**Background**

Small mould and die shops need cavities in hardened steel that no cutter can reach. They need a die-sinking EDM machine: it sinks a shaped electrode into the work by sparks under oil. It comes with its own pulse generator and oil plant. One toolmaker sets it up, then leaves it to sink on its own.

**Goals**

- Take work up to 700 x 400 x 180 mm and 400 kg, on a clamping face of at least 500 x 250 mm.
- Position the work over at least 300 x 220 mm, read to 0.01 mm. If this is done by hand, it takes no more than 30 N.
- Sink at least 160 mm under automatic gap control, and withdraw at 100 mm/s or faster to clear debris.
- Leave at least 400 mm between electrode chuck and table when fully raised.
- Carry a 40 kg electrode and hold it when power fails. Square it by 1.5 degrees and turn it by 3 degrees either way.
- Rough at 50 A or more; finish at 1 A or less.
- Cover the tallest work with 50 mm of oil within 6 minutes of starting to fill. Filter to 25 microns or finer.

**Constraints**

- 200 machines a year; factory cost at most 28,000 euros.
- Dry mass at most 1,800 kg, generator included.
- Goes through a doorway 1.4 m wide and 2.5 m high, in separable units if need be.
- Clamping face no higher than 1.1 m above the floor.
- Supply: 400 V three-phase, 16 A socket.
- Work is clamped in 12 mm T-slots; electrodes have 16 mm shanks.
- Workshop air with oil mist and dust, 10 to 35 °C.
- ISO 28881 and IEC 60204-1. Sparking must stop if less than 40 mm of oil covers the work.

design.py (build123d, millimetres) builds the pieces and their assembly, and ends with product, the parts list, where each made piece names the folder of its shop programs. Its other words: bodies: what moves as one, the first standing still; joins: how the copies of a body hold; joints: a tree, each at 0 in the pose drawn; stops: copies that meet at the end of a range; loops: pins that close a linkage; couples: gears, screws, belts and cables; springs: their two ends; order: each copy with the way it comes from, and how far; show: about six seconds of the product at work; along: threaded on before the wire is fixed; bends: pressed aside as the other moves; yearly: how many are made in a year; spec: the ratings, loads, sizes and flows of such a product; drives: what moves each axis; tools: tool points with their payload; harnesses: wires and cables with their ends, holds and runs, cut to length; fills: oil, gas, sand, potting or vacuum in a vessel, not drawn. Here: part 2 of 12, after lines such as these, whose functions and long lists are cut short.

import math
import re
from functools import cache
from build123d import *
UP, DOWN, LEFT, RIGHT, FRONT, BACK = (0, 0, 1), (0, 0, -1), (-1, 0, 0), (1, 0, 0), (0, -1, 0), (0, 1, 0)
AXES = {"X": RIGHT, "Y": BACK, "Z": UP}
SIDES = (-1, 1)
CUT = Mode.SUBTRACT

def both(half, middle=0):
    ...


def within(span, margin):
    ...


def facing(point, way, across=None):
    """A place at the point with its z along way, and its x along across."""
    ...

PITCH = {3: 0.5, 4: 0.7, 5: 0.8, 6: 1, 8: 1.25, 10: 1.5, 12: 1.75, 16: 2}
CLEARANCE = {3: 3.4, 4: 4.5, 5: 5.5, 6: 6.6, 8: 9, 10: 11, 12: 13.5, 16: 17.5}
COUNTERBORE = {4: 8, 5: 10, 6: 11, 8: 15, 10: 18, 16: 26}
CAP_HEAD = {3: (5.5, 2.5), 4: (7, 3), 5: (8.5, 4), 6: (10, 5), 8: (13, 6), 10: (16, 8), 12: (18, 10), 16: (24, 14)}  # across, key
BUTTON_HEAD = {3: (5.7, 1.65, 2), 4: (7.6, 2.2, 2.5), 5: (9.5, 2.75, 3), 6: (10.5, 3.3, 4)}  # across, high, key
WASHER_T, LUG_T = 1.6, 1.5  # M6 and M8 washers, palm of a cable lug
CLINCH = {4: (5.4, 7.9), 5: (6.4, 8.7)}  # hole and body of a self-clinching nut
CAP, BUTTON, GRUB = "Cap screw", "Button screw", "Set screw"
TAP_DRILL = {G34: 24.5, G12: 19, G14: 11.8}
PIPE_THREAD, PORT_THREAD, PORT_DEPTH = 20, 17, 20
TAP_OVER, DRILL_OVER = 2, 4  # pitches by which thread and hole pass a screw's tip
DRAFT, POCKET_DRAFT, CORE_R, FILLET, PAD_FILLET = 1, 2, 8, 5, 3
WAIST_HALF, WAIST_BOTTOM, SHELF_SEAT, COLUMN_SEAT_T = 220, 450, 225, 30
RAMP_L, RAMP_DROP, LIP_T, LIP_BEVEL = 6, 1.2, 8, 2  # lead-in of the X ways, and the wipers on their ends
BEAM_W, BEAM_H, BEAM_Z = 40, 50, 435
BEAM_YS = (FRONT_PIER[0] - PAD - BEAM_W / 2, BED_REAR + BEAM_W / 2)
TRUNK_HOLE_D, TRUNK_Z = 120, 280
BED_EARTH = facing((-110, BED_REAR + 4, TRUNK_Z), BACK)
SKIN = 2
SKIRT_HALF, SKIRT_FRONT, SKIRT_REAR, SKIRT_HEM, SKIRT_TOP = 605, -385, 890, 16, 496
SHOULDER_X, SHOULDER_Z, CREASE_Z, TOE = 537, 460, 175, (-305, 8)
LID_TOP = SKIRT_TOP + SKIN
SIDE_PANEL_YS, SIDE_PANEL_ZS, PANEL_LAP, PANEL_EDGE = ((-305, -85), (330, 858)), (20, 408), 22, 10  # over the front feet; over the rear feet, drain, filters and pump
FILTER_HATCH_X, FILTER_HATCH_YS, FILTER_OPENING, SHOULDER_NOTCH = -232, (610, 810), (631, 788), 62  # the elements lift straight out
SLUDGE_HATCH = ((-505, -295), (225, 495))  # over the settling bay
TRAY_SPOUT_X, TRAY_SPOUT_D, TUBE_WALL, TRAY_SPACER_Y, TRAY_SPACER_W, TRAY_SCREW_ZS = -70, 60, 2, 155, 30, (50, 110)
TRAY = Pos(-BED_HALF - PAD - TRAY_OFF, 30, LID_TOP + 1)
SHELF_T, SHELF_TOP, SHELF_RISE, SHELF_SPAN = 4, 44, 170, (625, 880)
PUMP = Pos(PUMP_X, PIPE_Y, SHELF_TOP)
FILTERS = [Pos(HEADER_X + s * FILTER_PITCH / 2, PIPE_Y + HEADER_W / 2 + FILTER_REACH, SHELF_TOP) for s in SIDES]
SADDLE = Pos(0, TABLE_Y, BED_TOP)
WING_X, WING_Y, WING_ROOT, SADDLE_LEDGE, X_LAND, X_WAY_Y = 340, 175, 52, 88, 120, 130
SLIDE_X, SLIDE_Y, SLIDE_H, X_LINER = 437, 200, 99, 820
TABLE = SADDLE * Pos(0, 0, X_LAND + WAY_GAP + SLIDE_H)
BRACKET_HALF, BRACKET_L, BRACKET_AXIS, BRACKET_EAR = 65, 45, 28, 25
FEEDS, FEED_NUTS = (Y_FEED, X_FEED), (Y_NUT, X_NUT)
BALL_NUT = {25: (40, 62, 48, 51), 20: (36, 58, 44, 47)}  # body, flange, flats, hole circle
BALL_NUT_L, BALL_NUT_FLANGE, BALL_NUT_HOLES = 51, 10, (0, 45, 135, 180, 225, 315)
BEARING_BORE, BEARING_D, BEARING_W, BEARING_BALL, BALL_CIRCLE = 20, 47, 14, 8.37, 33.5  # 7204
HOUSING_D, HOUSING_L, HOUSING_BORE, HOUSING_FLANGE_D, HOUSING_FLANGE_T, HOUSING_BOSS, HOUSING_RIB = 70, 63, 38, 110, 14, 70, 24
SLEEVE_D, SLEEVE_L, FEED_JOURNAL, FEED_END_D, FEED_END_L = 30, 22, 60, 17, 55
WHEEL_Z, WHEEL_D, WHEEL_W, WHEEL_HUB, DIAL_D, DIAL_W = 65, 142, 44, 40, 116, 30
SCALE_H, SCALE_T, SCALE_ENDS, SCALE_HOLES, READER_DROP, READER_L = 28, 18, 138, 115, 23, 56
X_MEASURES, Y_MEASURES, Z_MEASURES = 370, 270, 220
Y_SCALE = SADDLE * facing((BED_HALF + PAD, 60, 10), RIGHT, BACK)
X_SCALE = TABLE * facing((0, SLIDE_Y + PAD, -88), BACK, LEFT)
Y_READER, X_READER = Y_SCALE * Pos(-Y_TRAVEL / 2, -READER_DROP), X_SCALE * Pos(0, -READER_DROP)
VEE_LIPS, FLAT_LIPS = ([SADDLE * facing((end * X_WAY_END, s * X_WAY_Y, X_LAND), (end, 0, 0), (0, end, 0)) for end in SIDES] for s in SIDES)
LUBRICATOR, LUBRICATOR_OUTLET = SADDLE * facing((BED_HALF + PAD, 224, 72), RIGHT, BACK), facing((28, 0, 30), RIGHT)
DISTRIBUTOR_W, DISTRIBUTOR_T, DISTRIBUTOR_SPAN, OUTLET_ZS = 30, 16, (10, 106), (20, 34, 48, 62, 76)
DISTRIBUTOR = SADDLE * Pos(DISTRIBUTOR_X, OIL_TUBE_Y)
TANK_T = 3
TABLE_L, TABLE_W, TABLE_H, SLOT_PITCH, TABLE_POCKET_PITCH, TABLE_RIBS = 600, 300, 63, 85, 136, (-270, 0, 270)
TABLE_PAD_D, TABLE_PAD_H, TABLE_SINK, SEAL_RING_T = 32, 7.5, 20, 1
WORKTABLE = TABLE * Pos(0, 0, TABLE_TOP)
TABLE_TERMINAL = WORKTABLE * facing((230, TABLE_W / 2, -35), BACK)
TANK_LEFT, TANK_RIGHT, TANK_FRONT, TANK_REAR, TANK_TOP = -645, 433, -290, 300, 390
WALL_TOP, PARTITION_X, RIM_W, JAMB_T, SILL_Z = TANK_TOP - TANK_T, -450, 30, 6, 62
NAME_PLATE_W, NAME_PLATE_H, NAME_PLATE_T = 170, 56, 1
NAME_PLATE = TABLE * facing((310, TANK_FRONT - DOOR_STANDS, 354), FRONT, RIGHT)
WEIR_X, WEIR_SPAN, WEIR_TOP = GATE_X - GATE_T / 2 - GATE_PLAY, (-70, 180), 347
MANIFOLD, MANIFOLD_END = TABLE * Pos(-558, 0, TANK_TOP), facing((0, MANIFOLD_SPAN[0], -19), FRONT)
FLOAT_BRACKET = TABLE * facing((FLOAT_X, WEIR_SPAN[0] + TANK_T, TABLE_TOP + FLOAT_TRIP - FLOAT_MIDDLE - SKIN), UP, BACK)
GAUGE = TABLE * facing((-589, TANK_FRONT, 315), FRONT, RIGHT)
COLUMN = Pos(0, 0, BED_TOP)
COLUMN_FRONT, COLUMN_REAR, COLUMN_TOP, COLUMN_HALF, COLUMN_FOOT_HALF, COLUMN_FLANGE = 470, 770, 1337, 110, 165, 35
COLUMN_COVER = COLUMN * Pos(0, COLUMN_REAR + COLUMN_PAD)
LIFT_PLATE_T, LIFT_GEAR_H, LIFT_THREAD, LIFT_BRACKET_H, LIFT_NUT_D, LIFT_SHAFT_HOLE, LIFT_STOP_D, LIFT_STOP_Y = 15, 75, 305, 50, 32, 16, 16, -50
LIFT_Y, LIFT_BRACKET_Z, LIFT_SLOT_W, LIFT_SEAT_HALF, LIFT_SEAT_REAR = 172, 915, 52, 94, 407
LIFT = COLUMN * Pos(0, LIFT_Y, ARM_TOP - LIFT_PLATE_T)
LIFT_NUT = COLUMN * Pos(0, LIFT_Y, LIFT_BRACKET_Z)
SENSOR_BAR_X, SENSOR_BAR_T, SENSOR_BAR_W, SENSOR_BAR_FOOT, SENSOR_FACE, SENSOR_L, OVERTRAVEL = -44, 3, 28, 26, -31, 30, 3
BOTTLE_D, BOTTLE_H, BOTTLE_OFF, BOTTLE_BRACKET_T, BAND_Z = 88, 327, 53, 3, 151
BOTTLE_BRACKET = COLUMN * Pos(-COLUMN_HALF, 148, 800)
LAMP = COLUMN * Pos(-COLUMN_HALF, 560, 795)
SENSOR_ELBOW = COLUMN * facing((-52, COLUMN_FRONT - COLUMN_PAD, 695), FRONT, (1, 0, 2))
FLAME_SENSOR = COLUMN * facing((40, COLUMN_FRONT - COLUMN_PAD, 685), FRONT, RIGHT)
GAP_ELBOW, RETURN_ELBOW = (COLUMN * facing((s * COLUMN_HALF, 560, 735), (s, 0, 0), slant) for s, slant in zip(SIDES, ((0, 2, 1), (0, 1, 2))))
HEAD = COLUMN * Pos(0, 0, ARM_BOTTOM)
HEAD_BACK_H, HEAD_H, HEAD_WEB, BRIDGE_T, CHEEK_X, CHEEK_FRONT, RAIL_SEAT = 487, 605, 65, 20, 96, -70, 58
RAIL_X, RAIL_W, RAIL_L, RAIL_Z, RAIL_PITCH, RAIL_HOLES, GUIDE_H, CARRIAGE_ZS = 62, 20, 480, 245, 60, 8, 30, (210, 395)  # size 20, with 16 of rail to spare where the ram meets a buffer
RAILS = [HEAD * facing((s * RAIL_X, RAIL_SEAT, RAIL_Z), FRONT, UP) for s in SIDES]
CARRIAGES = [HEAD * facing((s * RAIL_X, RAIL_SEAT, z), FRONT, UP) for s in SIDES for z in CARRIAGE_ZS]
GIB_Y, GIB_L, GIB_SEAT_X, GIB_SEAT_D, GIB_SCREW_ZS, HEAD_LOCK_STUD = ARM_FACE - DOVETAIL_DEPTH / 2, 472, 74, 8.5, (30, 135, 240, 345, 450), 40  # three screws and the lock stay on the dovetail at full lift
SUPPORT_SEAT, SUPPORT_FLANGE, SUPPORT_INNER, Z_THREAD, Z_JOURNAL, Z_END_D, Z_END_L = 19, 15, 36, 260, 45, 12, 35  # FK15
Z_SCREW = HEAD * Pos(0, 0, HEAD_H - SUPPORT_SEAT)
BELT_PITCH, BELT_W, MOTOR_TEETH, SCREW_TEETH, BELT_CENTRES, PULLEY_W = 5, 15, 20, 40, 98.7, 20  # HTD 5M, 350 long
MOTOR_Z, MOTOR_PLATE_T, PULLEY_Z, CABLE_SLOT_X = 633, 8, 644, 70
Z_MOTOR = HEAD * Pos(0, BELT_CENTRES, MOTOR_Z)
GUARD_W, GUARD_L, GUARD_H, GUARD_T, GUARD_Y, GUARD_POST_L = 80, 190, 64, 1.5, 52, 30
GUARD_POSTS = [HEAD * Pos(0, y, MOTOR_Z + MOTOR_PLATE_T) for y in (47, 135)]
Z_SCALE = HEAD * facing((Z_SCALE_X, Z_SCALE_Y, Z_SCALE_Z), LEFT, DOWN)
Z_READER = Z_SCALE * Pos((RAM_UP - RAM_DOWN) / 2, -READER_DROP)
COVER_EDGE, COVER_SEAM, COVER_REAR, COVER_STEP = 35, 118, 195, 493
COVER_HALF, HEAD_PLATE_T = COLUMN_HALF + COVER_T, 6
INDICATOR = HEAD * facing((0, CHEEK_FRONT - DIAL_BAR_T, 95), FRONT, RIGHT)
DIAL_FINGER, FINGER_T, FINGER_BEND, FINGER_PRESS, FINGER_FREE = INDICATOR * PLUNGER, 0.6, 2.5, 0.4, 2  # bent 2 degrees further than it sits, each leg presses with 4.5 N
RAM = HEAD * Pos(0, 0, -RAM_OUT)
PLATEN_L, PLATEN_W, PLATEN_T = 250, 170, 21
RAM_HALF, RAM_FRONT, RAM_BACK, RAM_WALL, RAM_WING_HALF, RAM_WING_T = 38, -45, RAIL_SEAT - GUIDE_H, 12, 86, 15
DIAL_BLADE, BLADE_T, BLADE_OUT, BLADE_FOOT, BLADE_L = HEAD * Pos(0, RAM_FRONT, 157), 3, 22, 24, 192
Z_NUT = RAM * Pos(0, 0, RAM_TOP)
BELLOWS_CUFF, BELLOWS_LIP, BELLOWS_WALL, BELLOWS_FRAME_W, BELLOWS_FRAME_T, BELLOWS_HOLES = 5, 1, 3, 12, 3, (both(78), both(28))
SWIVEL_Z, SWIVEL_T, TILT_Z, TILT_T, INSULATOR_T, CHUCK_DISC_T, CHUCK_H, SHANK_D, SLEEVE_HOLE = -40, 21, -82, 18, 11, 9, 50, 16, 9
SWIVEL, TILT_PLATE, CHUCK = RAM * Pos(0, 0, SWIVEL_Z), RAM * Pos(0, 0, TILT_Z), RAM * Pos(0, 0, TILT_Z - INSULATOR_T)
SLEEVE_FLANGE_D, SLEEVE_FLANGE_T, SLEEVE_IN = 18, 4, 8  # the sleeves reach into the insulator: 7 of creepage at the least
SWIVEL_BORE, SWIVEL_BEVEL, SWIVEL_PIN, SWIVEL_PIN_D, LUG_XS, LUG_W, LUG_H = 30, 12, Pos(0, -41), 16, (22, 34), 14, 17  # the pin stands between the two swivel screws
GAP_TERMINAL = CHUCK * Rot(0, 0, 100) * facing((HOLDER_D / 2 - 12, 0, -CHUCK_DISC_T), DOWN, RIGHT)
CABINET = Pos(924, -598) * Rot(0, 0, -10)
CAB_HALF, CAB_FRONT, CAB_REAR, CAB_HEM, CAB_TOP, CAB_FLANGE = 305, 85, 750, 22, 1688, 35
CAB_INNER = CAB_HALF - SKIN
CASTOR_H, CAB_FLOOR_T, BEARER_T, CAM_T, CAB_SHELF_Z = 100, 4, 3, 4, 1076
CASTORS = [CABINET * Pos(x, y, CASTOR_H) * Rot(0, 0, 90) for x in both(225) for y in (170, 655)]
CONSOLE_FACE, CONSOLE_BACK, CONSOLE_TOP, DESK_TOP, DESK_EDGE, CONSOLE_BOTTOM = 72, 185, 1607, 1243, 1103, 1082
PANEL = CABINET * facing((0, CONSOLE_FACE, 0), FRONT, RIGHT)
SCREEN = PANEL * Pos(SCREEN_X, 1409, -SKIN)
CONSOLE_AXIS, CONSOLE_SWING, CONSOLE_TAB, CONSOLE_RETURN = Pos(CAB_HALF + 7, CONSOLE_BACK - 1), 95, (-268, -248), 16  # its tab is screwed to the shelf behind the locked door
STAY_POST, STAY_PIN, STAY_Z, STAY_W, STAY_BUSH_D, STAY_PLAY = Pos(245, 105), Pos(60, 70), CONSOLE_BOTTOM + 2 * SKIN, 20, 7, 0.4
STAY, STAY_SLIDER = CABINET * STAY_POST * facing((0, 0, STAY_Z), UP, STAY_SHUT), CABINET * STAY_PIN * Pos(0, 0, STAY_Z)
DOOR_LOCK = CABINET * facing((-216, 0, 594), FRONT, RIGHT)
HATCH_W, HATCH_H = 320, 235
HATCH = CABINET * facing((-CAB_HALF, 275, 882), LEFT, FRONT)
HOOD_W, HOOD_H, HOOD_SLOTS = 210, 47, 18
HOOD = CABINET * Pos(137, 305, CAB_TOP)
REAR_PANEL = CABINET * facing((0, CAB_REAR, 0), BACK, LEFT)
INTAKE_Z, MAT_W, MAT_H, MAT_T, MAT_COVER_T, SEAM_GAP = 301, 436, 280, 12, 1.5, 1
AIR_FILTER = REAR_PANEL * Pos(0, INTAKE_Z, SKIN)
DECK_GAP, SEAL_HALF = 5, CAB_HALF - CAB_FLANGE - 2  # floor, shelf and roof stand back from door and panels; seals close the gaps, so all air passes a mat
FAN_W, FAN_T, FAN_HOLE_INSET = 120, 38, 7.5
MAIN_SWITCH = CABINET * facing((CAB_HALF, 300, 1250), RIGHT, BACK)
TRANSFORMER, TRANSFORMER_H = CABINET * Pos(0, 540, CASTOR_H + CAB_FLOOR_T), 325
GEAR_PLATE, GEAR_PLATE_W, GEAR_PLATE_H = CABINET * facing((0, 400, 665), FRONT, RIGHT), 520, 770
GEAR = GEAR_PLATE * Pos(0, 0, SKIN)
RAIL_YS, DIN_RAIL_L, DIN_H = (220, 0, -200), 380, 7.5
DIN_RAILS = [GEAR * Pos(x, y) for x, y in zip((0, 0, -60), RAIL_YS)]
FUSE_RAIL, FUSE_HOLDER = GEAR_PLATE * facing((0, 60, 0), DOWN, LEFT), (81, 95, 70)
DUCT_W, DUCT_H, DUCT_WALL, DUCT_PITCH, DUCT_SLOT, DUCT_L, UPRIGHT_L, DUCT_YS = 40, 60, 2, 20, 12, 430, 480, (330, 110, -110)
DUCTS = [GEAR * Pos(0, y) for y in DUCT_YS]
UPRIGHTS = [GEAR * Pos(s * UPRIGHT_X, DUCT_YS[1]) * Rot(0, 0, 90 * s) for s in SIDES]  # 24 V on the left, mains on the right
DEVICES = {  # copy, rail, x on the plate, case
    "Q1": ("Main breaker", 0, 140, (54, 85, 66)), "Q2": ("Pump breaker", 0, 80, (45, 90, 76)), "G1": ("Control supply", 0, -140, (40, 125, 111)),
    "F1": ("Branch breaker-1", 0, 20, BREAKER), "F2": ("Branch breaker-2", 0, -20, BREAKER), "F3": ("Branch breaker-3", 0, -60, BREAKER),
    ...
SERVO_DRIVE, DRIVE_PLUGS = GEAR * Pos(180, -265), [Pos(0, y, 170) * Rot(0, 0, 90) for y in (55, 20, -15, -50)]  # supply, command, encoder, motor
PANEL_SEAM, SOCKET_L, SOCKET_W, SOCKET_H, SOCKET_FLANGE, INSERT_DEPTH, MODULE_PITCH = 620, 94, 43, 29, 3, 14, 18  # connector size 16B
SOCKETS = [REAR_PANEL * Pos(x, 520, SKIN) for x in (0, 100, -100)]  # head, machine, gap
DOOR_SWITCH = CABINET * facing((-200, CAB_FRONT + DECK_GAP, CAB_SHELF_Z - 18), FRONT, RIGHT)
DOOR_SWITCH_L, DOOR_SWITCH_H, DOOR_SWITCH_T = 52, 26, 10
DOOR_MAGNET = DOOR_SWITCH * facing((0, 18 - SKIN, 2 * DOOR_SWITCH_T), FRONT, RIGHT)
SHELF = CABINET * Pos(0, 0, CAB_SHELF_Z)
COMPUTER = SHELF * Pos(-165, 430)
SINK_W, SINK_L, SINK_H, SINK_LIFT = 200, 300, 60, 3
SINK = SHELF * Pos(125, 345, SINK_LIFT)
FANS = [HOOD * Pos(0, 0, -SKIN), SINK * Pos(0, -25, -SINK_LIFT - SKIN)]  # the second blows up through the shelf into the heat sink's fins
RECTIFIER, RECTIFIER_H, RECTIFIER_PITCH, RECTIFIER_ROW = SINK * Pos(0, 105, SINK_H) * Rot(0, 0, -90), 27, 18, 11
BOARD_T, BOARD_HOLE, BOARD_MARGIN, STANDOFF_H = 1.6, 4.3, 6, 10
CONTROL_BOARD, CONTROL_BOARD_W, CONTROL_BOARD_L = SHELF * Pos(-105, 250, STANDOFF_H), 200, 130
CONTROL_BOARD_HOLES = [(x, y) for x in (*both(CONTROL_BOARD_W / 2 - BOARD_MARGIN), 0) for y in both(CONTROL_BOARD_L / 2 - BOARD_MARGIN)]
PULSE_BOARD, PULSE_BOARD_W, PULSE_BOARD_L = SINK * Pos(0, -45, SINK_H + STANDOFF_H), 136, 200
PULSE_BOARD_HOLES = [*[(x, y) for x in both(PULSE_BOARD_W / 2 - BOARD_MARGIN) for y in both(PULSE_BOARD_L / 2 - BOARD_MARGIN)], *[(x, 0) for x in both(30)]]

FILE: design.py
LEG_PITCH, LEG_HOLE, LEG_INSET, TAB_HOLE_X, THERMAL_PAD_T = 5.45, 1.5, 5, 21, 0.3  # TO-247
POWER_SEATS = [[Pos(s * (PULSE_BOARD_W / 2 - LEG_INSET), 24 * k - 70) * Rot(0, 0, 90 - 90 * s) for k in range(7)] for s in SIDES]
MOSFETS, DIODES, STRIKE_RESISTOR = [*POWER_SEATS[0][:5], *POWER_SEATS[1][:5]], [*POWER_SEATS[0][5:], POWER_SEATS[1][6]], POWER_SEATS[1][5]
POWER_STUDS, POWER_STUD_H = {"J1": (-8, 88), "J2": (40, 88), "J3": (-42, 88)}, 8  # plus, minus, electrode
STUD_PINS = [(4.45 * i, 4.45 * k) for i in (-1, 0, 1) for k in (-1, 0, 1) if i or k]
PULSE_PLUGS = {"J4": (-42, -16), "J5": (42, -22), "J6": (-28, -50), "J7": (42, 10), "J8": (38, -90)}
CAPACITOR_H, CAPACITOR_PITCH, CAPACITOR_POLES, BUS_W, BUS_T = 136, 85, 32, 15, 3
CAN_DISC_T, CAN_HOLE = 2, 20  # the cans are live: they stand on shouldered discs, under nylon cap nuts
DC_LINK = SHELF * Pos(245, 602, CAN_DISC_T + CAPACITOR_H)
CAPACITORS = [DC_LINK * Pos(0, y, -CAPACITOR_H) for y in both(CAPACITOR_PITCH / 2)]
LINK_LUGS = [DC_LINK * Pos(x, y, BUS_T) for y in (0, -CAPACITOR_PITCH / 2 - 22) for x in both(CAPACITOR_POLES / 2)]  # plus and minus to the pulse board, and from the rectifier
RACK, RACK_W, RACK_H, RACK_FOOT = SHELF * Pos(-65, 633, SKIN), 160, 540, 30
FLUE_XS, FLUE_YS, FLUE_H, FLUE_LID_H = (-195, 230), (-115, 116), 572, 28  # the resistors' own air way, from the shelf to the rear panel
FLUE_GROMMETS = [RACK * facing((x, FLUE_YS[0], z), BACK) for x, z in ((200, 200), (200, 152), (-130, 88))]  # front loom, rear loom, sense wire
BANK_FAN_W, BANK_FAN_T = 150, 50
BANK_FANS = [RACK * Pos(x, -13, -2 * SKIN) for x in both(BANK_FAN_W / 2 + 2)]  # on the cold side: 380 m3/h, through mat and guard, carry 3.4 kW off with 27 K of rise
RESISTOR_D, RESISTOR_L, RESISTOR_PITCH, TAB_X, TAB_REACH, TAB_T = 50, 316, 76, 133, 43, 0.8
RESISTOR_ZS, BRANCH_ROWS = [125 + k * RESISTOR_PITCH for k in range(6)], 4
BRANCH_OHMS, FINISHING_OHMS = 10.5, ((20, 75), (39, 150))  # eight branches of 6.7 A; in the two top rows 3.5, 0.9, 1.8 and 0.5 A: 60 A in all
RESISTORS = [RACK * facing((0, y, z), RIGHT, (0, y, 0)) for y in both(RESISTOR_PITCH / 2) for z in RESISTOR_ZS]
RESISTOR_COLUMNS = [RESISTORS[:len(RESISTOR_ZS)], RESISTORS[len(RESISTOR_ZS):]]
BANK_THERMOSTAT, THERMOSTAT_D, THERMOSTAT_FLANGE, THERMOSTAT_H = RACK * facing((-60, FLUE_YS[0], 545), FRONT, RIGHT), 22, 1, 13
FLUE_BACK, SHIELD_HALF, SHIELD_ZS, SHIELD_GAP = RACK * facing((sum(FLUE_XS) / 2, FLUE_YS[1] + 1, 0), BACK, LEFT), 209, (2, FLUE_H - 4), 6  # the flue's middle, on the rear panel
EXHAUST_XS, EXHAUST_ZS, AIR_SLOT_L, AIR_SLOT_W, GUARD_RIM = (-135, 0, 135), (401, 553), 120, 8, 14
BUS_Y, BUS_FACE = RESISTOR_PITCH / 2 + TAB_REACH - 7, -TAB_X - TAB_T / 2
BUS_LUGS = [RACK * facing((BUS_FACE, y, 85), RIGHT, DOWN) for y in both(BUS_Y)]  # sense wire, gap cable

# ---------------------------------------------------------------- what holds the cables
BASE_GLANDS = [facing((x, SKIRT_REAR, TRUNK_Z), BACK) for x in (0, 50, -50)]  # head, machine, gap
TRUNK_GLAND_DS, CONDUITS = (25, 32, 32), {25: (15, 20.5), 32: (25, 33.5)}  # for each thread, the conduit inside and outside
LID_ELBOWS = [Pos(330, 210, LID_TOP) * Rot(0, 0, 180), Pos(385, Y_READER.position.Y, LID_TOP)]  # leads of the X and Y scales
TANK_ELBOW = TABLE * facing((340, TANK_REAR, 365), BACK, UP)
LEVEL_LEAD_X = -480
LEVEL_ELBOW = TABLE * facing((LEVEL_LEAD_X, TANK_REAR, 368), BACK, UP)
CABLE_ELBOWS, LEAD_ELBOWS = [GAP_ELBOW, RETURN_ELBOW, TANK_ELBOW], [SENSOR_ELBOW, *LID_ELBOWS, LEVEL_ELBOW]
CLIP_WALL, CLIP_W, CLIP_REACH, LEAD_D, GAP_CABLE_D = 1.2, 10, 10, 5, 7.3
LEAD_CLIPS = {  # on each body; the loop lies toward x
    "ram": [HEAD * facing((4, RAM_FRONT, 380), FRONT, RIGHT)],
    "head": [HEAD * facing((103, CHEEK_FRONT, z), FRONT, LEFT) for z in (400, 570)],
    "saddle": [SADDLE * facing((250, 197, SADDLE_LEDGE), UP, FRONT)],
    "table": [TABLE * facing((LEVEL_LEAD_X - CLIP_REACH, WEIR_SPAN[1] - TANK_T, 325), FRONT, RIGHT)],
}
GAP_CLIP = RAM * facing((-88, PLATEN_W / 2 - 16, 0), DOWN, (3, 2, 0))
MOUNT_W, MOUNT_H = 20, 5


def on_side(side, y, z, way):
    return CABINET * facing((side * CAB_INNER, y, z), (-side, 0, 0), way)


TIE_MOUNTS = {  # on each piece; the bundle runs along x
    "Cabinet floor": {"cord 1": TRANSFORMER * facing((240, -20, 0), UP, BACK)},
    "Gear plate": {"cord 2": GEAR * facing((DEVICES["X1"][2], -330, 0), UP, BACK)},
    "Cabinet right": {"mains 1": on_side(1, 450, 480, BACK), "mains 2": on_side(1, 530, 480, BACK), "mains 3": on_side(1, 380, 1150, UP), "mains 4": on_side(1, 380, 1380, UP), "mains 5": on_side(1, 380, 1580, UP),
                      **{f"{lead} {n}": on_side(1, y, z, BACK) for lead, z in (("motor", 350), ("encoder", 385)) for n, y in ((1, 330), (2, 520))}},
    "Cabinet left": {"control 1": on_side(-1, 450, 480, BACK), "control 2": on_side(-1, 590, 480, BACK), "control 3": on_side(-1, 322, 1130, UP), "door 1": on_side(-1, 200, 1040, BACK),
                     "scales 1": on_side(-1, 480, 960, BACK), "scales 2": on_side(-1, 590, 680, UP), "bank 1": on_side(-1, 322, 1430, UP)},
    "Cabinet shelf": {"desk 1": SHELF * Pos(-200, 130), "desk 2": SHELF * Pos(0, 130), "desk 3": SHELF * Pos(200, 130), "signals 1": SHELF * Pos(60, 156), "signals 2": SHELF * Pos(200, 156),
                      **{f"fans {n}": SHELF * facing((195, y, -SKIN), DOWN, BACK) for n, y in ((1, 460), (2, 660))}},
    "Console": {name: PANEL * facing((x, 1290, -SKIN), DOWN, BACK) for name, x in (("desk 4", 268), ("signals 3", 243))},
    "Monitor": {name: SCREEN * facing((x, y, -42), DOWN, LEFT) for name, x, y in (("desk 5", 155, -85), ("signals 4", 110, -40))},
    "Lid right": {"lid 1": facing((330, 320, SKIRT_TOP), DOWN, BACK), "lid 2": facing((280, 740, SKIRT_TOP), DOWN, BACK)},
}
MOUNTS = {name: place for mounts in TIE_MOUNTS.values() for name, place in mounts.items()}


# ---------------------------------------------------------------- screws
class Screws:
    """A set of like screws on one body: the points under their heads and the way the heads look, in one frame or several."""

    sets = []

    def __init__(self, kind, d, length, body, frames, way, points, clinched=0):
        self.kind, self.d, self.length, self.body, self.name = kind, d, length, body, f"{kind} M{d}x{length}"
        self.places = [frame * facing(point, way) for frame in (frames if isinstance(frames, list) else [frames]) for point in points]
        before = sum(len(other.places) for other in Screws.sets if other.name == self.name)
        self.copies = [f"{self.name}-{before + k + 1}" for k in range(len(self.places))]
        self.nut_places = [place * facing((0, 0, -clinched), DOWN) for place in self.places if clinched]  # nuts clinched into a sheet, so far under the heads
        before = sum(len(other.nuts) for other in Screws.sets if other.d == d)
        self.nuts = [f"Clinch nut M{d}-{before + k + 1}" for k in range(len(self.nut_places))]
        Screws.sets.append(self)


def grid(xs, ys, zs):
    listed = lambda values: values if isinstance(values, (tuple, list)) else (values,)
    return [(x, y, z) for x in listed(xs) for y in listed(ys) for z in listed(zs)]


def circle(d, z, angles=(45, 135, 225, 315)):
    return [(d / 2 * math.cos(math.radians(a)), d / 2 * math.sin(math.radians(a)), z) for a in angles]


def fan_holes(width, z=0):
    return grid(both(width / 2 - FAN_HOLE_INSET), both(width / 2 - FAN_HOLE_INSET), z)


BASE = Location()
BEAM_SCREWS = [Screws(CAP, 12, 60, "frame", BASE, (0, s, 0), grid((-180, -70, 70, 180), y + s * BEAM_W / 2, BEAM_Z)) for s, y in zip(SIDES, BEAM_YS)]
SIDE_SCREWS = [Screws(BUTTON, 6, 16, "frame", BASE, (s, 0, 0), grid(s * SKIRT_HALF, BEAM_YS, BEAM_Z - 14)) for s in SIDES]
CORNER_SCREWS = [Screws(BUTTON, 5, 8, "frame", BASE, (s, 0, 0), grid(s * SKIRT_HALF, y, (210, 420)), 2 * SKIN) for y in (SKIRT_FRONT + 20, SKIRT_REAR - 20) for s in SIDES]
LID_SCREWS = [Screws(BUTTON, 5, 8, "frame", BASE, UP, grid(x, (-250, 350, 835), LID_TOP), 2 * SKIN) for x in both(SHOULDER_X - 18)]
PANEL_SCREWS = [Screws(BUTTON, 5, 8, "frame", BASE, (s, 0, 0), grid(s * (SKIRT_HALF + SKIN), [y for ys in SIDE_PANEL_YS for y in within(ys, PANEL_EDGE)], within(SIDE_PANEL_ZS, 50)), 2 * SKIN) for s in SIDES]
TOP_HATCH_SCREWS = Screws(BUTTON, 5, 8, "frame", BASE, UP, grid((-475, -325), [y for ys in (SLUDGE_HATCH[1], FILTER_HATCH_YS) for y in within(ys, PANEL_EDGE)], LID_TOP + SKIN), 2 * SKIN)
TRAY_SCREWS = Screws(CAP, 8, 50, "frame", TRAY, LEFT, grid(-SKIN, both(TRAY_SPACER_Y), TRAY_SCREW_ZS))
SHELF_SCREWS = [Screws(CAP, 8, 20, "frame", BASE, (s, 0, 0), grid(s * (SHELF_SEAT + SHELF_T), (665, 755), (80, 150))) for s in SIDES]
PUMP_SCREWS = Screws(CAP, 6, 16, "frame", PUMP, UP, grid(both(74), (110, 180), 8))
FILTER_SCREWS = Screws(CAP, 6, 10, "frame", FILTERS, UP, grid(both(72), both(72), 4))
COLUMN_SCREWS = Screws(CAP, 16, 60, "frame", COLUMN, UP, grid(both(192), (490, 620, 750), COLUMN_FLANGE))
COLUMN_DOWELS = [COLUMN * Pos(x, y, -20) for x, y in ((-192, 555), (192, 685))]
COLUMN_COVER_SCREWS = Screws(BUTTON, 5, 12, "frame", COLUMN_COVER, BACK, grid(both(75), SKIN, (90, 580, 1070)))
FEED_BODIES = (("frame", "saddle", "y wheel"), ("saddle", "table", "x wheel"))  # with the nut, with the bearings, turning
BRACKET_SCREWS = [Screws(CAP, 8, 40, b[0], nut, BACK, grid(both(50), BRACKET_EAR - BRACKET_AXIS, both(11.5, -BRACKET_L / 2))) for b, nut in zip(FEED_BODIES, FEED_NUTS)]
FEED_NUT_SCREWS = [Screws(CAP, 6, 20, b[0], nut, UP, circle(BALL_NUT[25][3], BALL_NUT_FLANGE, BALL_NUT_HOLES)) for b, nut in zip(FEED_BODIES, FEED_NUTS)]
HOUSING_SCREWS = [Screws(CAP, 8, 30, b[1], feed, UP, circle(90, HOUSING_FLANGE_T)) for b, feed in zip(FEED_BODIES, FEEDS)]
WHEEL_SCREWS = [Screws(GRUB, 6, 10, b[2], feed, RIGHT, [(FEED_END_D / 2 + 10, 0, WHEEL_Z + DIAL_W / 2)]) for b, feed in zip(FEED_BODIES, FEEDS)]
DIAL_SCREWS = [Screws(GRUB, 6, 30, b[2], feed, BACK, [(0, WHEEL_HUB / 2 + 30, WHEEL_Z + DIAL_W / 2)]) for b, feed in zip(FEED_BODIES, FEEDS)]
Y_SCALE_SCREWS, X_SCALE_SCREWS, Z_SCALE_SCREWS = (Screws(CAP, 4, 25, body, scale_at, UP, grid(both((measures + SCALE_HOLES) / 2), 3, SCALE_T))
                                                  for body, scale_at, measures in (("saddle", Y_SCALE, Y_MEASURES), ("table", X_SCALE, X_MEASURES), ("head", Z_SCALE, Z_MEASURES)))
Y_READER_SCREWS = Screws(CAP, 4, 25, "frame", Y_READER, UP, grid(both(20), 0, SCALE_T))
X_READER_SCREWS = Screws(CAP, 4, 25, "saddle", X_READER, UP, grid(both(20), 0, SCALE_T))
Z_READER_SCREWS = Screws(CAP, 4, 25, "ram", Z_READER, DOWN, grid(both(20), 0, 0))
LUBRICATOR_SCREWS = Screws(CAP, 6, 16, "saddle", LUBRICATOR, UP, grid(both(36), -10, 5))
LIP_SCREWS = [Screws(BUTTON, 4, 16, "saddle", list(lips), UP, grid(both(7), 6, LIP_T)) for lips in zip(VEE_LIPS, FLAT_LIPS)]
TABLE_SCREWS = Screws(CAP, 10, 70, "table", WORKTABLE, UP, grid(TABLE_RIBS, both(120), SEAL_RING_T - TABLE_SINK))
TABLE_PADS = [place * Pos(0, 0, TABLE.position.Z - place.position.Z) for place in TABLE_SCREWS.places]
TANK_SCREWS = Screws(CAP, 10, 20, "table", TABLE, UP, grid(both(SLIDE_X - 22), both(SLIDE_Y - 22), TANK_T + SEAL_RING_T))
TABLE_LUG_SCREW = Screws(CAP, 8, 20, "table", TABLE_TERMINAL, UP, [(0, 0, LUG_T + WASHER_T)])
BED_EARTH_SCREW = Screws(CAP, 8, 20, "frame", BED_EARTH, UP, [(0, 0, LUG_T + WASHER_T)])
DISTRIBUTOR_SCREWS = Screws(CAP, 4, 25, "saddle", DISTRIBUTOR, BACK, grid(9, DISTRIBUTOR_T / 2, (OUTLET_ZS[0], OUTLET_ZS[4])))
VALVE_COVER_SCREWS = Screws(BUTTON, 5, 8, "table", TABLE, UP, grid((TANK_LEFT + 12, PARTITION_X - 12), (TANK_FRONT + 40, TANK_REAR - 40), TANK_TOP + SKIN))
MANIFOLD_SCREWS = Screws(BUTTON, 5, 8, "table", MANIFOLD, UP, grid(both(13), (-190, 190), SKIN))
FLOAT_SCREWS = Screws(BUTTON, 4, 8, "table", FLOAT_BRACKET, RIGHT, grid(SKIN, 0, (13, 28)))
GAUGE_SCREWS = Screws(BUTTON, 4, 8, "table", GAUGE, UP, circle(78, 2, (90, 210, 330)))
NAME_PLATE_SCREWS = Screws(BUTTON, 3, 6, "tank door", NAME_PLATE, UP, grid(both(NAME_PLATE_W / 2 - 5), both(NAME_PLATE_H / 2 - 6), NAME_PLATE_T))  # set in sealant
LIFT_PLATE_SCREWS = Screws(CAP, 8, 20, "frame", LIFT, UP, grid(both(82), (-25, 95, 215), LIFT_PLATE_T - 9))
LIFT_MOTOR_SCREWS = Screws(CAP, 6, 20, "frame", LIFT, UP, grid(both(30), both(30), LIFT_PLATE_T - 7))
LIFT_STOP_SCREW = Screws(CAP, 6, 20, "frame", LIFT, UP, [(0, LIFT_STOP_Y, LIFT_PLATE_T - 7)])
SENSOR_BAR_SCREWS = Screws(BUTTON, 5, 12, "frame", LIFT, DOWN, grid(SENSOR_BAR_X - SENSOR_BAR_FOOT + 8, both(7), -SENSOR_BAR_T))
LIFT_NUT_SCREWS = Screws(CAP, 5, 20, "head", LIFT_NUT, DOWN, circle(44, -10))
LIFT_BRACKET_SCREWS = Screws(CAP, 8, 40, "head", LIFT_NUT, FRONT, grid(both(13), RAIL_SEAT + 9 - LIFT_Y, both(12, LIFT_BRACKET_H / 2)))
BOTTLE_SCREWS = Screws(BUTTON, 6, 16, "frame", BOTTLE_BRACKET, LEFT, grid(-BOTTLE_BRACKET_T, 0, (50, 290)))
LAMP_SCREWS = Screws(CAP, 5, 20, "frame", LAMP, LEFT, grid(-8, both(22), both(22)))
FLAME_SENSOR_SCREWS = Screws(BUTTON, 5, 12, "frame", FLAME_SENSOR, UP, grid(both(30), 0, 3))
GIB_SCREWS = Screws(GRUB, 8, 45, "head", HEAD, RIGHT, grid(GIB_SEAT_X + 45, GIB_Y, GIB_SCREW_ZS))
RAIL_SCREWS = Screws(CAP, 5, 20, "head", RAILS, UP, grid([(k - (RAIL_HOLES - 1) / 2) * RAIL_PITCH for k in range(RAIL_HOLES)], 0, 9))
CARRIAGE_SCREWS = Screws(CAP, 5, 20, "ram", CARRIAGES, UP, grid(both(18), both(16), GUIDE_H + RAM_WING_T))
Z_NUT_SCREWS = Screws(CAP, 6, 20, "ram", Z_NUT, UP, circle(BALL_NUT[20][3], BALL_NUT_FLANGE, BALL_NUT_HOLES))
SUPPORT_SCREWS = Screws(CAP, 5, 25, "head", Z_SCREW, UP, circle(50, SUPPORT_SEAT + SUPPORT_FLANGE))
MOTOR_PLATE_SCREWS = Screws(CAP, 8, 20, "head", HEAD, UP, grid((-70, -48, 48, 70), 45, MOTOR_Z + MOTOR_PLATE_T))
Z_MOTOR_SCREWS = Screws(CAP, 5, 20, "head", Z_MOTOR, DOWN, circle(70, -7.5))
GUARD_SCREWS = Screws(BUTTON, 4, 8, "head", GUARD_POSTS, UP, [(0, 0, GUARD_POST_L + GUARD_T)])
SCREW_PULLEY_SCREW = Screws(GRUB, 4, 6, "z screw", HEAD, FRONT, [(0, -Z_END_D / 2 - 6, PULLEY_Z + PULLEY_W / 2)])
MOTOR_PULLEY_SCREW = Screws(GRUB, 4, 6, "z motor", HEAD, RIGHT, [(13, BELT_CENTRES, PULLEY_Z + PULLEY_W / 2)])
HEAD_PLATE_SCREWS = Screws(CAP, 6, 16, "head", HEAD, DOWN, grid(both(103), (-55, 30), -HEAD_PLATE_T))
DIAL_BAR_SCREWS = Screws(CAP, 5, 20, "head", INDICATOR, UP, grid(both(103), 0, 0))
FINGER_SCREW = Screws(BUTTON, 3, 6, "plunger", DIAL_FINGER, UP, [(0, 0, FINGER_T)])
BLADE_SCREWS = Screws(CAP, 4, 10, "ram", DIAL_BLADE, FRONT, grid(8 - BLADE_FOOT, -BLADE_T, within((0, BLADE_L), 25)))
BELLOWS_SCREWS = [Screws(CAP, 4, 10, "head", HEAD, UP, grid(*BELLOWS_HOLES, 0)), Screws(BUTTON, 4, 16, "ram", RAM, DOWN, grid(*BELLOWS_HOLES, 9))]
COVER_SCREWS = [Screws(BUTTON, 4, 8, "head", HEAD, (s, 0, 0), grid(s * COVER_HALF, COVER_EDGE - 12, (30, 230, 450))) for s in SIDES]
CAP_SCREWS = [Screws(BUTTON, 4, 8, "head", HEAD, (s, 0, 0), grid(s * COVER_HALF, (COVER_SEAM + 15, COVER_REAR - 25), MOTOR_Z + MOTOR_PLATE_T / 2)) for s in SIDES]
PLATEN_SCREWS = Screws(CAP, 8, 25, "ram", RAM, DOWN, grid(both(53), both(42), 10))
HOLDER_SCREWS = Screws(CAP, 8, 25, "ram", RAM, UP, circle(90, PLATEN_T - 10))
SWIVEL_SCREWS = [Screws(CAP, 6, 45, "ram", SWIVEL, (s, 0, 0), [(s * (SWIVEL_PIN_D / 2 + 45), SWIVEL_PIN.position.Y, 10)]) for s in SIDES]
INSULATOR_SCREWS = Screws(CAP, 6, 35, "ram", CHUCK, DOWN, circle(84, -CHUCK_DISC_T - SLEEVE_FLANGE_T - WASHER_T))
INSULATING_SLEEVES = [place * Pos(0, 0, -WASHER_T) for place in INSULATOR_SCREWS.places]
CHUCK_SCREW = Screws(CAP, 8, 25, "ram", CHUCK, RIGHT, [(SHANK_D / 2 + 25, 0, 10 - CHUCK_H)])
GAP_LUG_SCREW = Screws(CAP, 8, 12, "ram", GAP_TERMINAL, UP, [(0, 0, LUG_T + WASHER_T)])
CASTOR_SCREWS = Screws(CAP, 8, 12, "frame", CASTORS, DOWN, grid(both(31), both(26), -2.5))
CONSOLE_SCREW = Screws(BUTTON, 5, 8, "console screw", CABINET, FRONT, [(sum(CONSOLE_TAB) / 2, CAB_FRONT + DECK_GAP - SKIN, CAB_SHELF_Z - 20)], 2 * SKIN)
STAY_POST_SCREW = Screws(CAP, 5, 20, "frame", STAY, UP, [(0, 0, SKIN + STAY_PLAY)], STAY_Z - CAB_SHELF_Z + 2 * SKIN + STAY_PLAY)
STAY_PIN_SCREW = Screws(BUTTON, 5, 8, "console", STAY_SLIDER, UP, [(0, 0, SKIN + STAY_PLAY)], STAY_Z - CONSOLE_BOTTOM + SKIN + STAY_PLAY)
SOCKET_PANEL_SCREWS, REAR_PANEL_SCREWS = ([Screws(BUTTON, 5, 8, "frame", REAR_PANEL, UP, grid(-x, zs, SKIN), 2 * SKIN) for x in both(CAB_HALF - 20)] for zs in ((50, 320, 590), (650, 1150, 1650)))
SOCKET_SCREWS = Screws(BUTTON, 4, 8, "frame", SOCKETS, UP, grid(both(16), both(51.5), SOCKET_FLANGE), SOCKET_FLANGE + SKIN)
FAN_SCREWS = [Screws(BUTTON, 4, 8, "frame", fan, UP, fan_holes(FAN_W, SKIN)) for fan in FANS]
BANK_FAN_SCREWS = Screws(BUTTON, 4, 8, "frame", BANK_FANS, UP, fan_holes(BANK_FAN_W, SKIN))
HOOD_SCREWS = Screws(BUTTON, 4, 8, "frame", HOOD, DOWN, grid(both(HOOD_W / 2 - 10), both(70), -SKIN), 2 * SKIN)
TRANSFORMER_SCREWS = Screws(CAP, 8, 12, "frame", TRANSFORMER, UP, grid(both(150), both(100), 4))
GEAR_PLATE_SCREWS = Screws(CAP, 6, 10, "frame", GEAR_PLATE, UP, grid(both(240), both(GEAR_PLATE_H / 2 - 15), SKIN))
DIN_SCREWS = Screws(BUTTON, 5, 8, "frame", DIN_RAILS, UP, grid(both(DIN_RAIL_L / 2 - 10), 0, 1), 1 + SKIN)
FUSE_RAIL_SCREWS = Screws(BUTTON, 5, 8, "frame", FUSE_RAIL, UP, grid(both(DIN_RAIL_L / 2 - 10), 0, 1), 1 + SKIN)
DUCT_SCREWS = Screws(BUTTON, 5, 8, "frame", DUCTS + UPRIGHTS, UP, grid(both(DUCT_L / 2 - 55), 0, DUCT_WALL), DUCT_WALL + SKIN)
SERVO_DRIVE_SCREWS = Screws(BUTTON, 5, 8, "frame", SERVO_DRIVE, UP, grid(0, both(82), 4), 4 + SKIN)
COMPUTER_SCREWS = Screws(BUTTON, 5, 8, "frame", COMPUTER, UP, grid(both(120), both(60), 2), 2 + SKIN)
SINK_SCREWS = Screws(BUTTON, 5, 12, "frame", SINK, DOWN, grid(both(SINK_W / 2 - 6), both(85), -SINK_LIFT - SKIN))

RECTIFIER_SCREWS = Screws(BUTTON, 5, 12, "frame", RECTIFIER, UP, grid(both(33), 0, 4))
RECTIFIER_POLES = [*grid((-RECTIFIER_PITCH, 0, RECTIFIER_PITCH), -RECTIFIER_ROW, 0), *grid(both(RECTIFIER_PITCH), RECTIFIER_ROW, 0)]  # three phases in, plus and minus out
POLE_SCREWS = Screws(BUTTON, 5, 8, "frame", RECTIFIER * Pos(0, 0, RECTIFIER_H + LUG_T), UP, RECTIFIER_POLES)
LINK_SCREWS = Screws(BUTTON, 5, 12, "frame", CAPACITORS, UP, grid(both(CAPACITOR_POLES / 2), 0, CAPACITOR_H + BUS_T))
LINK_LUG_SCREWS = Screws(BUTTON, 5, 8, "frame", LINK_LUGS, UP, [(0, 0, LUG_T)])
BUS_SCREWS = Screws(BUTTON, 4, 8, "frame", RACK, RIGHT, grid(BUS_FACE + TAB_T, both(BUS_Y), RESISTOR_ZS))
BUS_LUG_SCREWS = Screws(CAP, 6, 16, "frame", BUS_LUGS, UP, [(0, 0, LUG_T)])
TAB_SCREWS = Screws(BUTTON, 3, 12, "frame", [PULSE_BOARD * seat for seat in (*MOSFETS, *DIODES, STRIKE_RESISTOR)], UP, [(TAB_HOLE_X, 0, THERMAL_PAD_T + 5 - STANDOFF_H)])
TERMINAL_SCREWS = Screws(BUTTON, 5, 8, "frame", PULSE_BOARD, UP, [(*at, BOARD_T + POWER_STUD_H + LUG_T) for at in POWER_STUDS.values()])
PULSE_BOARD_SCREWS = Screws(BUTTON, 4, 8, "frame", PULSE_BOARD, UP, [(*at, BOARD_T) for at in PULSE_BOARD_HOLES])
CONTROL_BOARD_SCREWS = Screws(BUTTON, 4, 8, "frame", CONTROL_BOARD, UP, [(*at, BOARD_T) for at in CONTROL_BOARD_HOLES], BOARD_T + STANDOFF_H + SKIN)
STANDOFFS = [place * Pos(0, 0, -BOARD_T - STANDOFF_H) for place in PULSE_BOARD_SCREWS.places + CONTROL_BOARD_SCREWS.places]
DOOR_SWITCH_SCREWS = Screws(BUTTON, 4, 16, "frame", DOOR_SWITCH, UP, grid(both(18), -3, DOOR_SWITCH_T), DOOR_SWITCH_T + SKIN)
DOOR_MAGNET_SCREWS = Screws(BUTTON, 4, 8, "cabinet door", DOOR_MAGNET, DOWN, grid(both(18), 0, -SKIN))
CLIP_SCREWS = {body: Screws(BUTTON, 4, 8, body, clips, UP, [(0, 0, 2 * CLIP_WALL)]) for body, clips in LEAD_CLIPS.items()}
GAP_CLIP_SCREW = Screws(BUTTON, 4, 8, "ram", GAP_CLIP, UP, [(0, 0, 2 * CLIP_WALL)])
RACK_SCREWS = Screws(BUTTON, 5, 12, "frame", RACK, DOWN, grid(both(RESISTOR_L / 2 + RACK_FOOT - 10), both(66), -2 * SKIN), 3 * SKIN)
FLUE_SCREWS = [Screws(BUTTON, 4, 8, "frame", RACK, (s, 0, 0), grid(x + s * SKIN, within(FLUE_YS, 30), FLUE_H - 16), 2 * SKIN) for s, x in zip(SIDES, FLUE_XS)]
THERMOSTAT_SCREWS = Screws(BUTTON, 4, 8, "frame", BANK_THERMOSTAT, UP, grid(both(22), 0, THERMOSTAT_FLANGE), THERMOSTAT_FLANGE + SKIN)
SHIELD_SCREWS = Screws(BUTTON, 5, 12, "frame", FLUE_BACK, UP, [(x, z, SKIN) for z in (40, *within(EXHAUST_ZS, -GUARD_RIM / 2)) for x in both(68)], 2 * SKIN + SHIELD_GAP)
AIR_FILTER_SCREWS = Screws(BUTTON, 5, 8, "frame", AIR_FILTER, UP, grid(both(180), both(MAT_H / 2 + 11), MAT_COVER_T), MAT_COVER_T + SKIN)
MAIN_SWITCH_SCREWS = Screws(BUTTON, 4, 16, "frame", MAIN_SWITCH, UP, grid(both(24), both(24), 5))
HATCH_SCREWS = Screws(BUTTON, 4, 8, "frame", HATCH, UP, grid(both(HATCH_W / 2 - 10), both(HATCH_H / 2 - 10), 0), 2 * SKIN)
CAM_SCREW = Screws(BUTTON, 5, 12, "door handle", DOOR_LOCK, DOWN, [(0, 0, -CAB_FRONT - SKIN - CAM_T)])


# ---------------------------------------------------------------- features; each works on the part that is being built
def block(xs, ys, zs, mode=Mode.ADD):
    with Locations((min(xs), min(ys), min(zs))):
        Box(abs(xs[1] - xs[0]), abs(ys[1] - ys[0]), abs(zs[1] - zs[0]), align=Align.MIN, mode=mode)


def rounds(d, span, places=(BASE,), mode=Mode.ADD):
    """A cylinder over the span along z of each place."""
    with Locations(*places), Locations((0, 0, sum(span) / 2)):
        Cylinder(d / 2, abs(span[1] - span[0]), mode=mode)


def bores(d, span, places=(BASE,)):
    rounds(d, span, places, CUT)


def across(axis, at):
    """The sketch plane square to an axis: (y, z) across X, (x, z) across Y, (x, y) across Z."""
    return {"X": Plane.YZ.offset(at), "Y": Plane.XZ.offset(-at), "Z": Plane.XY.offset(at)}[axis]


def run(sketch, axis, span, mode=Mode.ADD):
    extrude(sketch.sketch, amount=max(span) - min(span), dir=AXES[axis], mode=mode)


def prism(axis, points, span, mode=Mode.ADD, radius=0):
    with BuildSketch(across(axis, min(span))) as outline:
        Polygon(*points, align=None)
        if radius:
            fillet(outline.vertices(), radius)
    run(outline, axis, span, mode)


def rectangle(us, vs):
    (u0, u1), (v0, v1) = sorted(us), sorted(vs)
    return [(u0, v0), (u1, v0), (u1, v1), (u0, v1)]


def pad(axis, us, vs, span, radius, mode=Mode.ADD):
    """A rectangle with round corners, drawn along an axis."""
    prism(axis, rectangle(us, vs), span, mode, radius)


def tapered(axis, points, span, radius=0, end_radius=0, angle=DRAFT):
    """A cast prism as a solid: its outline lies at the start of the span, and it narrows from there by the draft."""
    way = Vector(AXES[axis]) * math.copysign(1, span[1] - span[0])
    with BuildPart() as part:
        prism(axis, points, span)
        draft(part.faces().filter_by(lambda face: abs(face.normal_at().dot(way)) < 0.5), Plane(Vector(AXES[axis]) * span[0], z_dir=way), angle)
        if radius:
            fillet(part.edges().filter_by(lambda edge: abs((edge % 0).dot(way)) > 0.5), radius)
        if end_radius:
            fillet(part.faces().sort_by(Axis((0, 0, 0), way))[-1].edges(), end_radius)
    return part.part


def drafted(axis, points, parting, ends, radius=0):
    """A cast prism that narrows both ways from the parting."""
    for end in ends:
        add(tapered(axis, points, (parting, end), radius))


def pad_outline(span, tip, root):
    """A pad on an upright wall: it widens from its tip to where the pattern lets it draw."""
    return [(span[0], tip), (span[1], tip), (span[1] + 3, root), (span[0] - 3, root)]


def shaped_room(axis, points, span, radius=CORE_R):
    """A cored room, rounded on all its edges."""
    with BuildPart() as sand:
        prism(axis, points, span)
        fillet(sand.edges(), radius)
    return sand.part


def room(xs, ys, zs, radius=CORE_R):
    return shaped_room("Z", rectangle(xs, ys), zs, radius)


def sharp_edges(part, hollow):
    faces_at = {}
    for face in part.faces():
        for edge in face.edges():
            faces_at.setdefault(edge, []).append(face)
    normals = {edge: [face.normal_at(edge @ 0.5) for face in faces] for edge, faces in faces_at.items() if len(faces) == 2}
    return ShapeList(edge for edge, (a, b) in normals.items() if a.get_angle(b) > 30 and part.is_inside(edge @ 0.5 + (a - b) * 0.1) == hollow)


def inside_corners(casting):
    return sharp_edges(casting, hollow=True)


def core_corners(core):
    """The edges of a core that would leave sharp inside corners in the casting."""
    return sharp_edges(core, hollow=False)


def mirrored(points):
    """A whole outline from its right half."""
    return [*points, *[(-u, v) for u, v in reversed(points)]]


def turned(points, mode=Mode.ADD):
    """Revolves an outline of (diameter, z) about z."""
    with BuildSketch(Plane.XZ) as outline:
        Polygon(*[(d / 2, z) for d, z in points], align=None)
    revolve(outline.sketch, Axis.Z, mode=mode)


def hexagon(flats, span, mode=Mode.ADD):
    with BuildSketch(across("Z", min(span))) as outline:
        RegularPolygon(flats / 2, 6, major_radius=False)
    run(outline, "Z", span, mode)


def slots(axis, points, length, width, span, angle=0):
    with BuildSketch(across(axis, min(span))) as outline:
        with Locations(*points):
            SlotOverall(length, width, rotation=angle)
    run(outline, axis, span, CUT)


def fold(axis, points, t, span, radius=0):
    """Bent sheet along an axis. The points follow one face, the metal lies to their left, and each bend has an inner radius of t, if no other is given."""
    near = [Vector(*p) for p in points]
    ways = [(b - a).normalized() for a, b in zip(near, near[1:])]
    lefts = [Vector(-w.Y, w.X) for w in ways]
    far = [p + (a + b) * (t / (1 + a.dot(b))) for p, a, b in zip(near, [lefts[0], *lefts], [*lefts, lefts[-1]])]
    with BuildSketch(across(axis, min(span))) as outline:
        Polygon(*[(p.X, p.Y) for p in near + far[::-1]], align=None)
        for k in range(1, len(near) - 1):
            outer, inner = (near[k], far[k]) if ways[k - 1].cross(ways[k]).Z > 0 else (far[k], near[k])
            fillet(outline.vertices().sort_by_distance(inner)[0], radius or t)
            fillet(outline.vertices().sort_by_distance(outer)[0], (radius or t) + t)
    run(outline, axis, span)


def pan(width, height, depth, t, lip=0):
    """A sheet on z = 0 with four flanges folded up, and relieved, closed corners; two flanges may end in a lip folded inward."""
    w, h = width / 2, height / 2
    sides = [(-w, depth), (-w, 0), (w, 0), (w, depth)]
    fold("Y", [(lip - w, depth), *sides, (w - lip, depth)] if lip else sides, t, both(h - 2 * t))
    fold("X", [(-h, depth), (-h, 0), (h, 0), (h, depth)], t, both(w - 2 * t))
    for s in SIDES:
        block((s * w, s * (w - t)), both(h), (2 * t, depth - 2 * t * bool(lip)))
        block(both(w - t - 0.2), (s * h, s * (h - t)), (2 * t, depth))


def bar(d, start, end, mode=Mode.ADD):
    way = Vector(end) - Vector(start)
    rounds(d, (0, way.length), [facing(start, way)], mode)


def seen_from(frame, places):
    return [frame.inverse() * place for place in places]


def drill(frame, *sets, sink=0):
    """Clearance holes for sets of screws in the piece that stands at frame, counterbored for the heads by sink."""
    for screws in sets:
        bores(CLEARANCE[screws.d], (-screws.length, 0), seen_from(frame, screws.places))
        if sink:
            bores(COUNTERBORE[screws.d], (0, sink), seen_from(frame, screws.places))


def tap(frame, *sets, above=0):
    """Tapped holes for sets of screws."""
    for screws in sets:
        bores(screws.d, (-screws.length - DRILL_OVER * PITCH[screws.d], above), seen_from(frame, screws.places))


def clinch(frame, *sets):
    """Holes for the clinch nuts of sets of screws."""
    for screws in sets:
        bores(CLINCH[screws.d][0], (-SKIN, 0), seen_from(frame, screws.nut_places))


def ports(d, places, depth=PORT_DEPTH, thread=PORT_THREAD):
    """Pipe threads with flat floors."""
    bores(TAP_DRILL[d], (-depth, 0), places)
    bores(d, (-thread, 0), places)


def stud(d, pitch, shoulder, tip):
    """The outline of a turned thread, from the relief at its shoulder to its chamfered tip."""
    way, core = math.copysign(1, tip - shoulder), round(d - 1.6 * pitch, 1)
    return [(core, shoulder), (core, shoulder + way * 2 * pitch), (d, shoulder + way * 2 * pitch), (d, tip - way), (d - 2, tip)]


def ring(outer, inner, length, edge=0):
    with BuildPart() as part:
        rounds(outer, (0, length))
        if inner:
            bores(inner, (0, length))
        if edge:
            chamfer(part.edges().filter_by(GeomType.CIRCLE), edge)
    return part.part


def bent_pipe(corners, d, wall, radius):
    with BuildPart() as tube:
        with BuildLine():
            FilletPolyline(*corners, radius=radius) if corners[2:] else Line(*corners)
        with BuildSketch(Plane(corners[0], z_dir=Vector(corners[1]) - Vector(corners[0]))):
            Circle(d / 2)
            Circle(d / 2 - wall, mode=CUT)
        sweep()
    return tube.part


# ---------------------------------------------------------------- standard parts
@cache
def make_screw(kind, d, length):
    with BuildPart() as screw:
        turned([(0, -length), (d - 1, -length), (d, 0.5 - length), (d, 0), (0, 0)])
        if kind == CAP:
            head, key = CAP_HEAD[d]
            turned([(0, 0), (head, 0), (head, 0.9 * d), (head - 0.2 * d, d), (0, d)])
            hexagon(key, (0.45 * d, d), CUT)
        elif kind == BUTTON:
            head, high, key = BUTTON_HEAD[d]
            turned([(0, 0), (head, 0), (head, 0.15 * high), (0.8 * head, 0.65 * high), (0.45 * head, high), (0, high)])
            hexagon(key, (0.4 * high, high), CUT)
        else:
            hexagon(d / 2, (-d / 2, 0), CUT)
    return screw.part


def screws(kind, d, length):
    return [place * make_screw(kind, d, length) for s in Screws.sets if (s.kind, s.d, s.length) == (kind, d, length) for place in s.places]


def make_dowel(d, length):
    with BuildPart() as dowel:
        rounds(d, (0, length))
        chamfer(dowel.edges().filter_by(GeomType.CIRCLE), d / 10)
    return dowel.part


def make_spring_pin(d, length):
    with BuildPart() as pin:
        add(make_dowel(d, length))
        bores(0.6 * d, (0, length))
        block((0, d), both(0.15), (0, length), CUT)
    return pin.part


def make_clinch_nut(d):
    shank, outside = CLINCH[d]
    with BuildPart() as nut:
        turned([(d, -1.4), (shank, -1.4), (shank, 0), (outside, 0), (outside, 2), (d, 2)])
    return nut.part


def clinch_nuts(d):
    return each([place for s in Screws.sets if s.d == d for place in s.nut_places], make_clinch_nut(d))


def make_stud(d, length):
    with BuildPart() as stud:
        rounds(d, (-length, 0))
    return stud.part


def make_bearing_outer_ring():
    """A high shoulder at its back, on z = 0, and relieved at the front."""
    shoulder, relief = BALL_CIRCLE + 0.4 * BEARING_BALL, BALL_CIRCLE + 0.94 * BEARING_BALL
    with BuildPart() as part:
        turned([(shoulder, 0), (BEARING_D, 0), (BEARING_D, BEARING_W), (relief, BEARING_W), (relief, BEARING_W / 2), (shoulder, BEARING_W / 2)])
        with Locations((0, 0, BEARING_W / 2)):
            Torus(BALL_CIRCLE / 2, 0.52 * BEARING_BALL, mode=CUT)
        chamfer(part.edges().filter_by(GeomType.CIRCLE).group_by(SortBy.RADIUS)[-1], 1)
    return part.part


def make_bearing_inner_ring():
    with BuildPart() as part:
        add(ring(BALL_CIRCLE - 0.6 * BEARING_BALL, BEARING_BORE, BEARING_W))
        chamfer(part.edges().filter_by(GeomType.CIRCLE).group_by(SortBy.RADIUS)[0], 1)
        add(Pos(0, 0, 1) * ring(BALL_CIRCLE + 2, BALL_CIRCLE - 2, BEARING_W - 2))  # cage
        with Locations((0, 0, BEARING_W / 2)), PolarLocations(BALL_CIRCLE / 2, 10):
            Sphere(BEARING_BALL / 2)
    return part.part
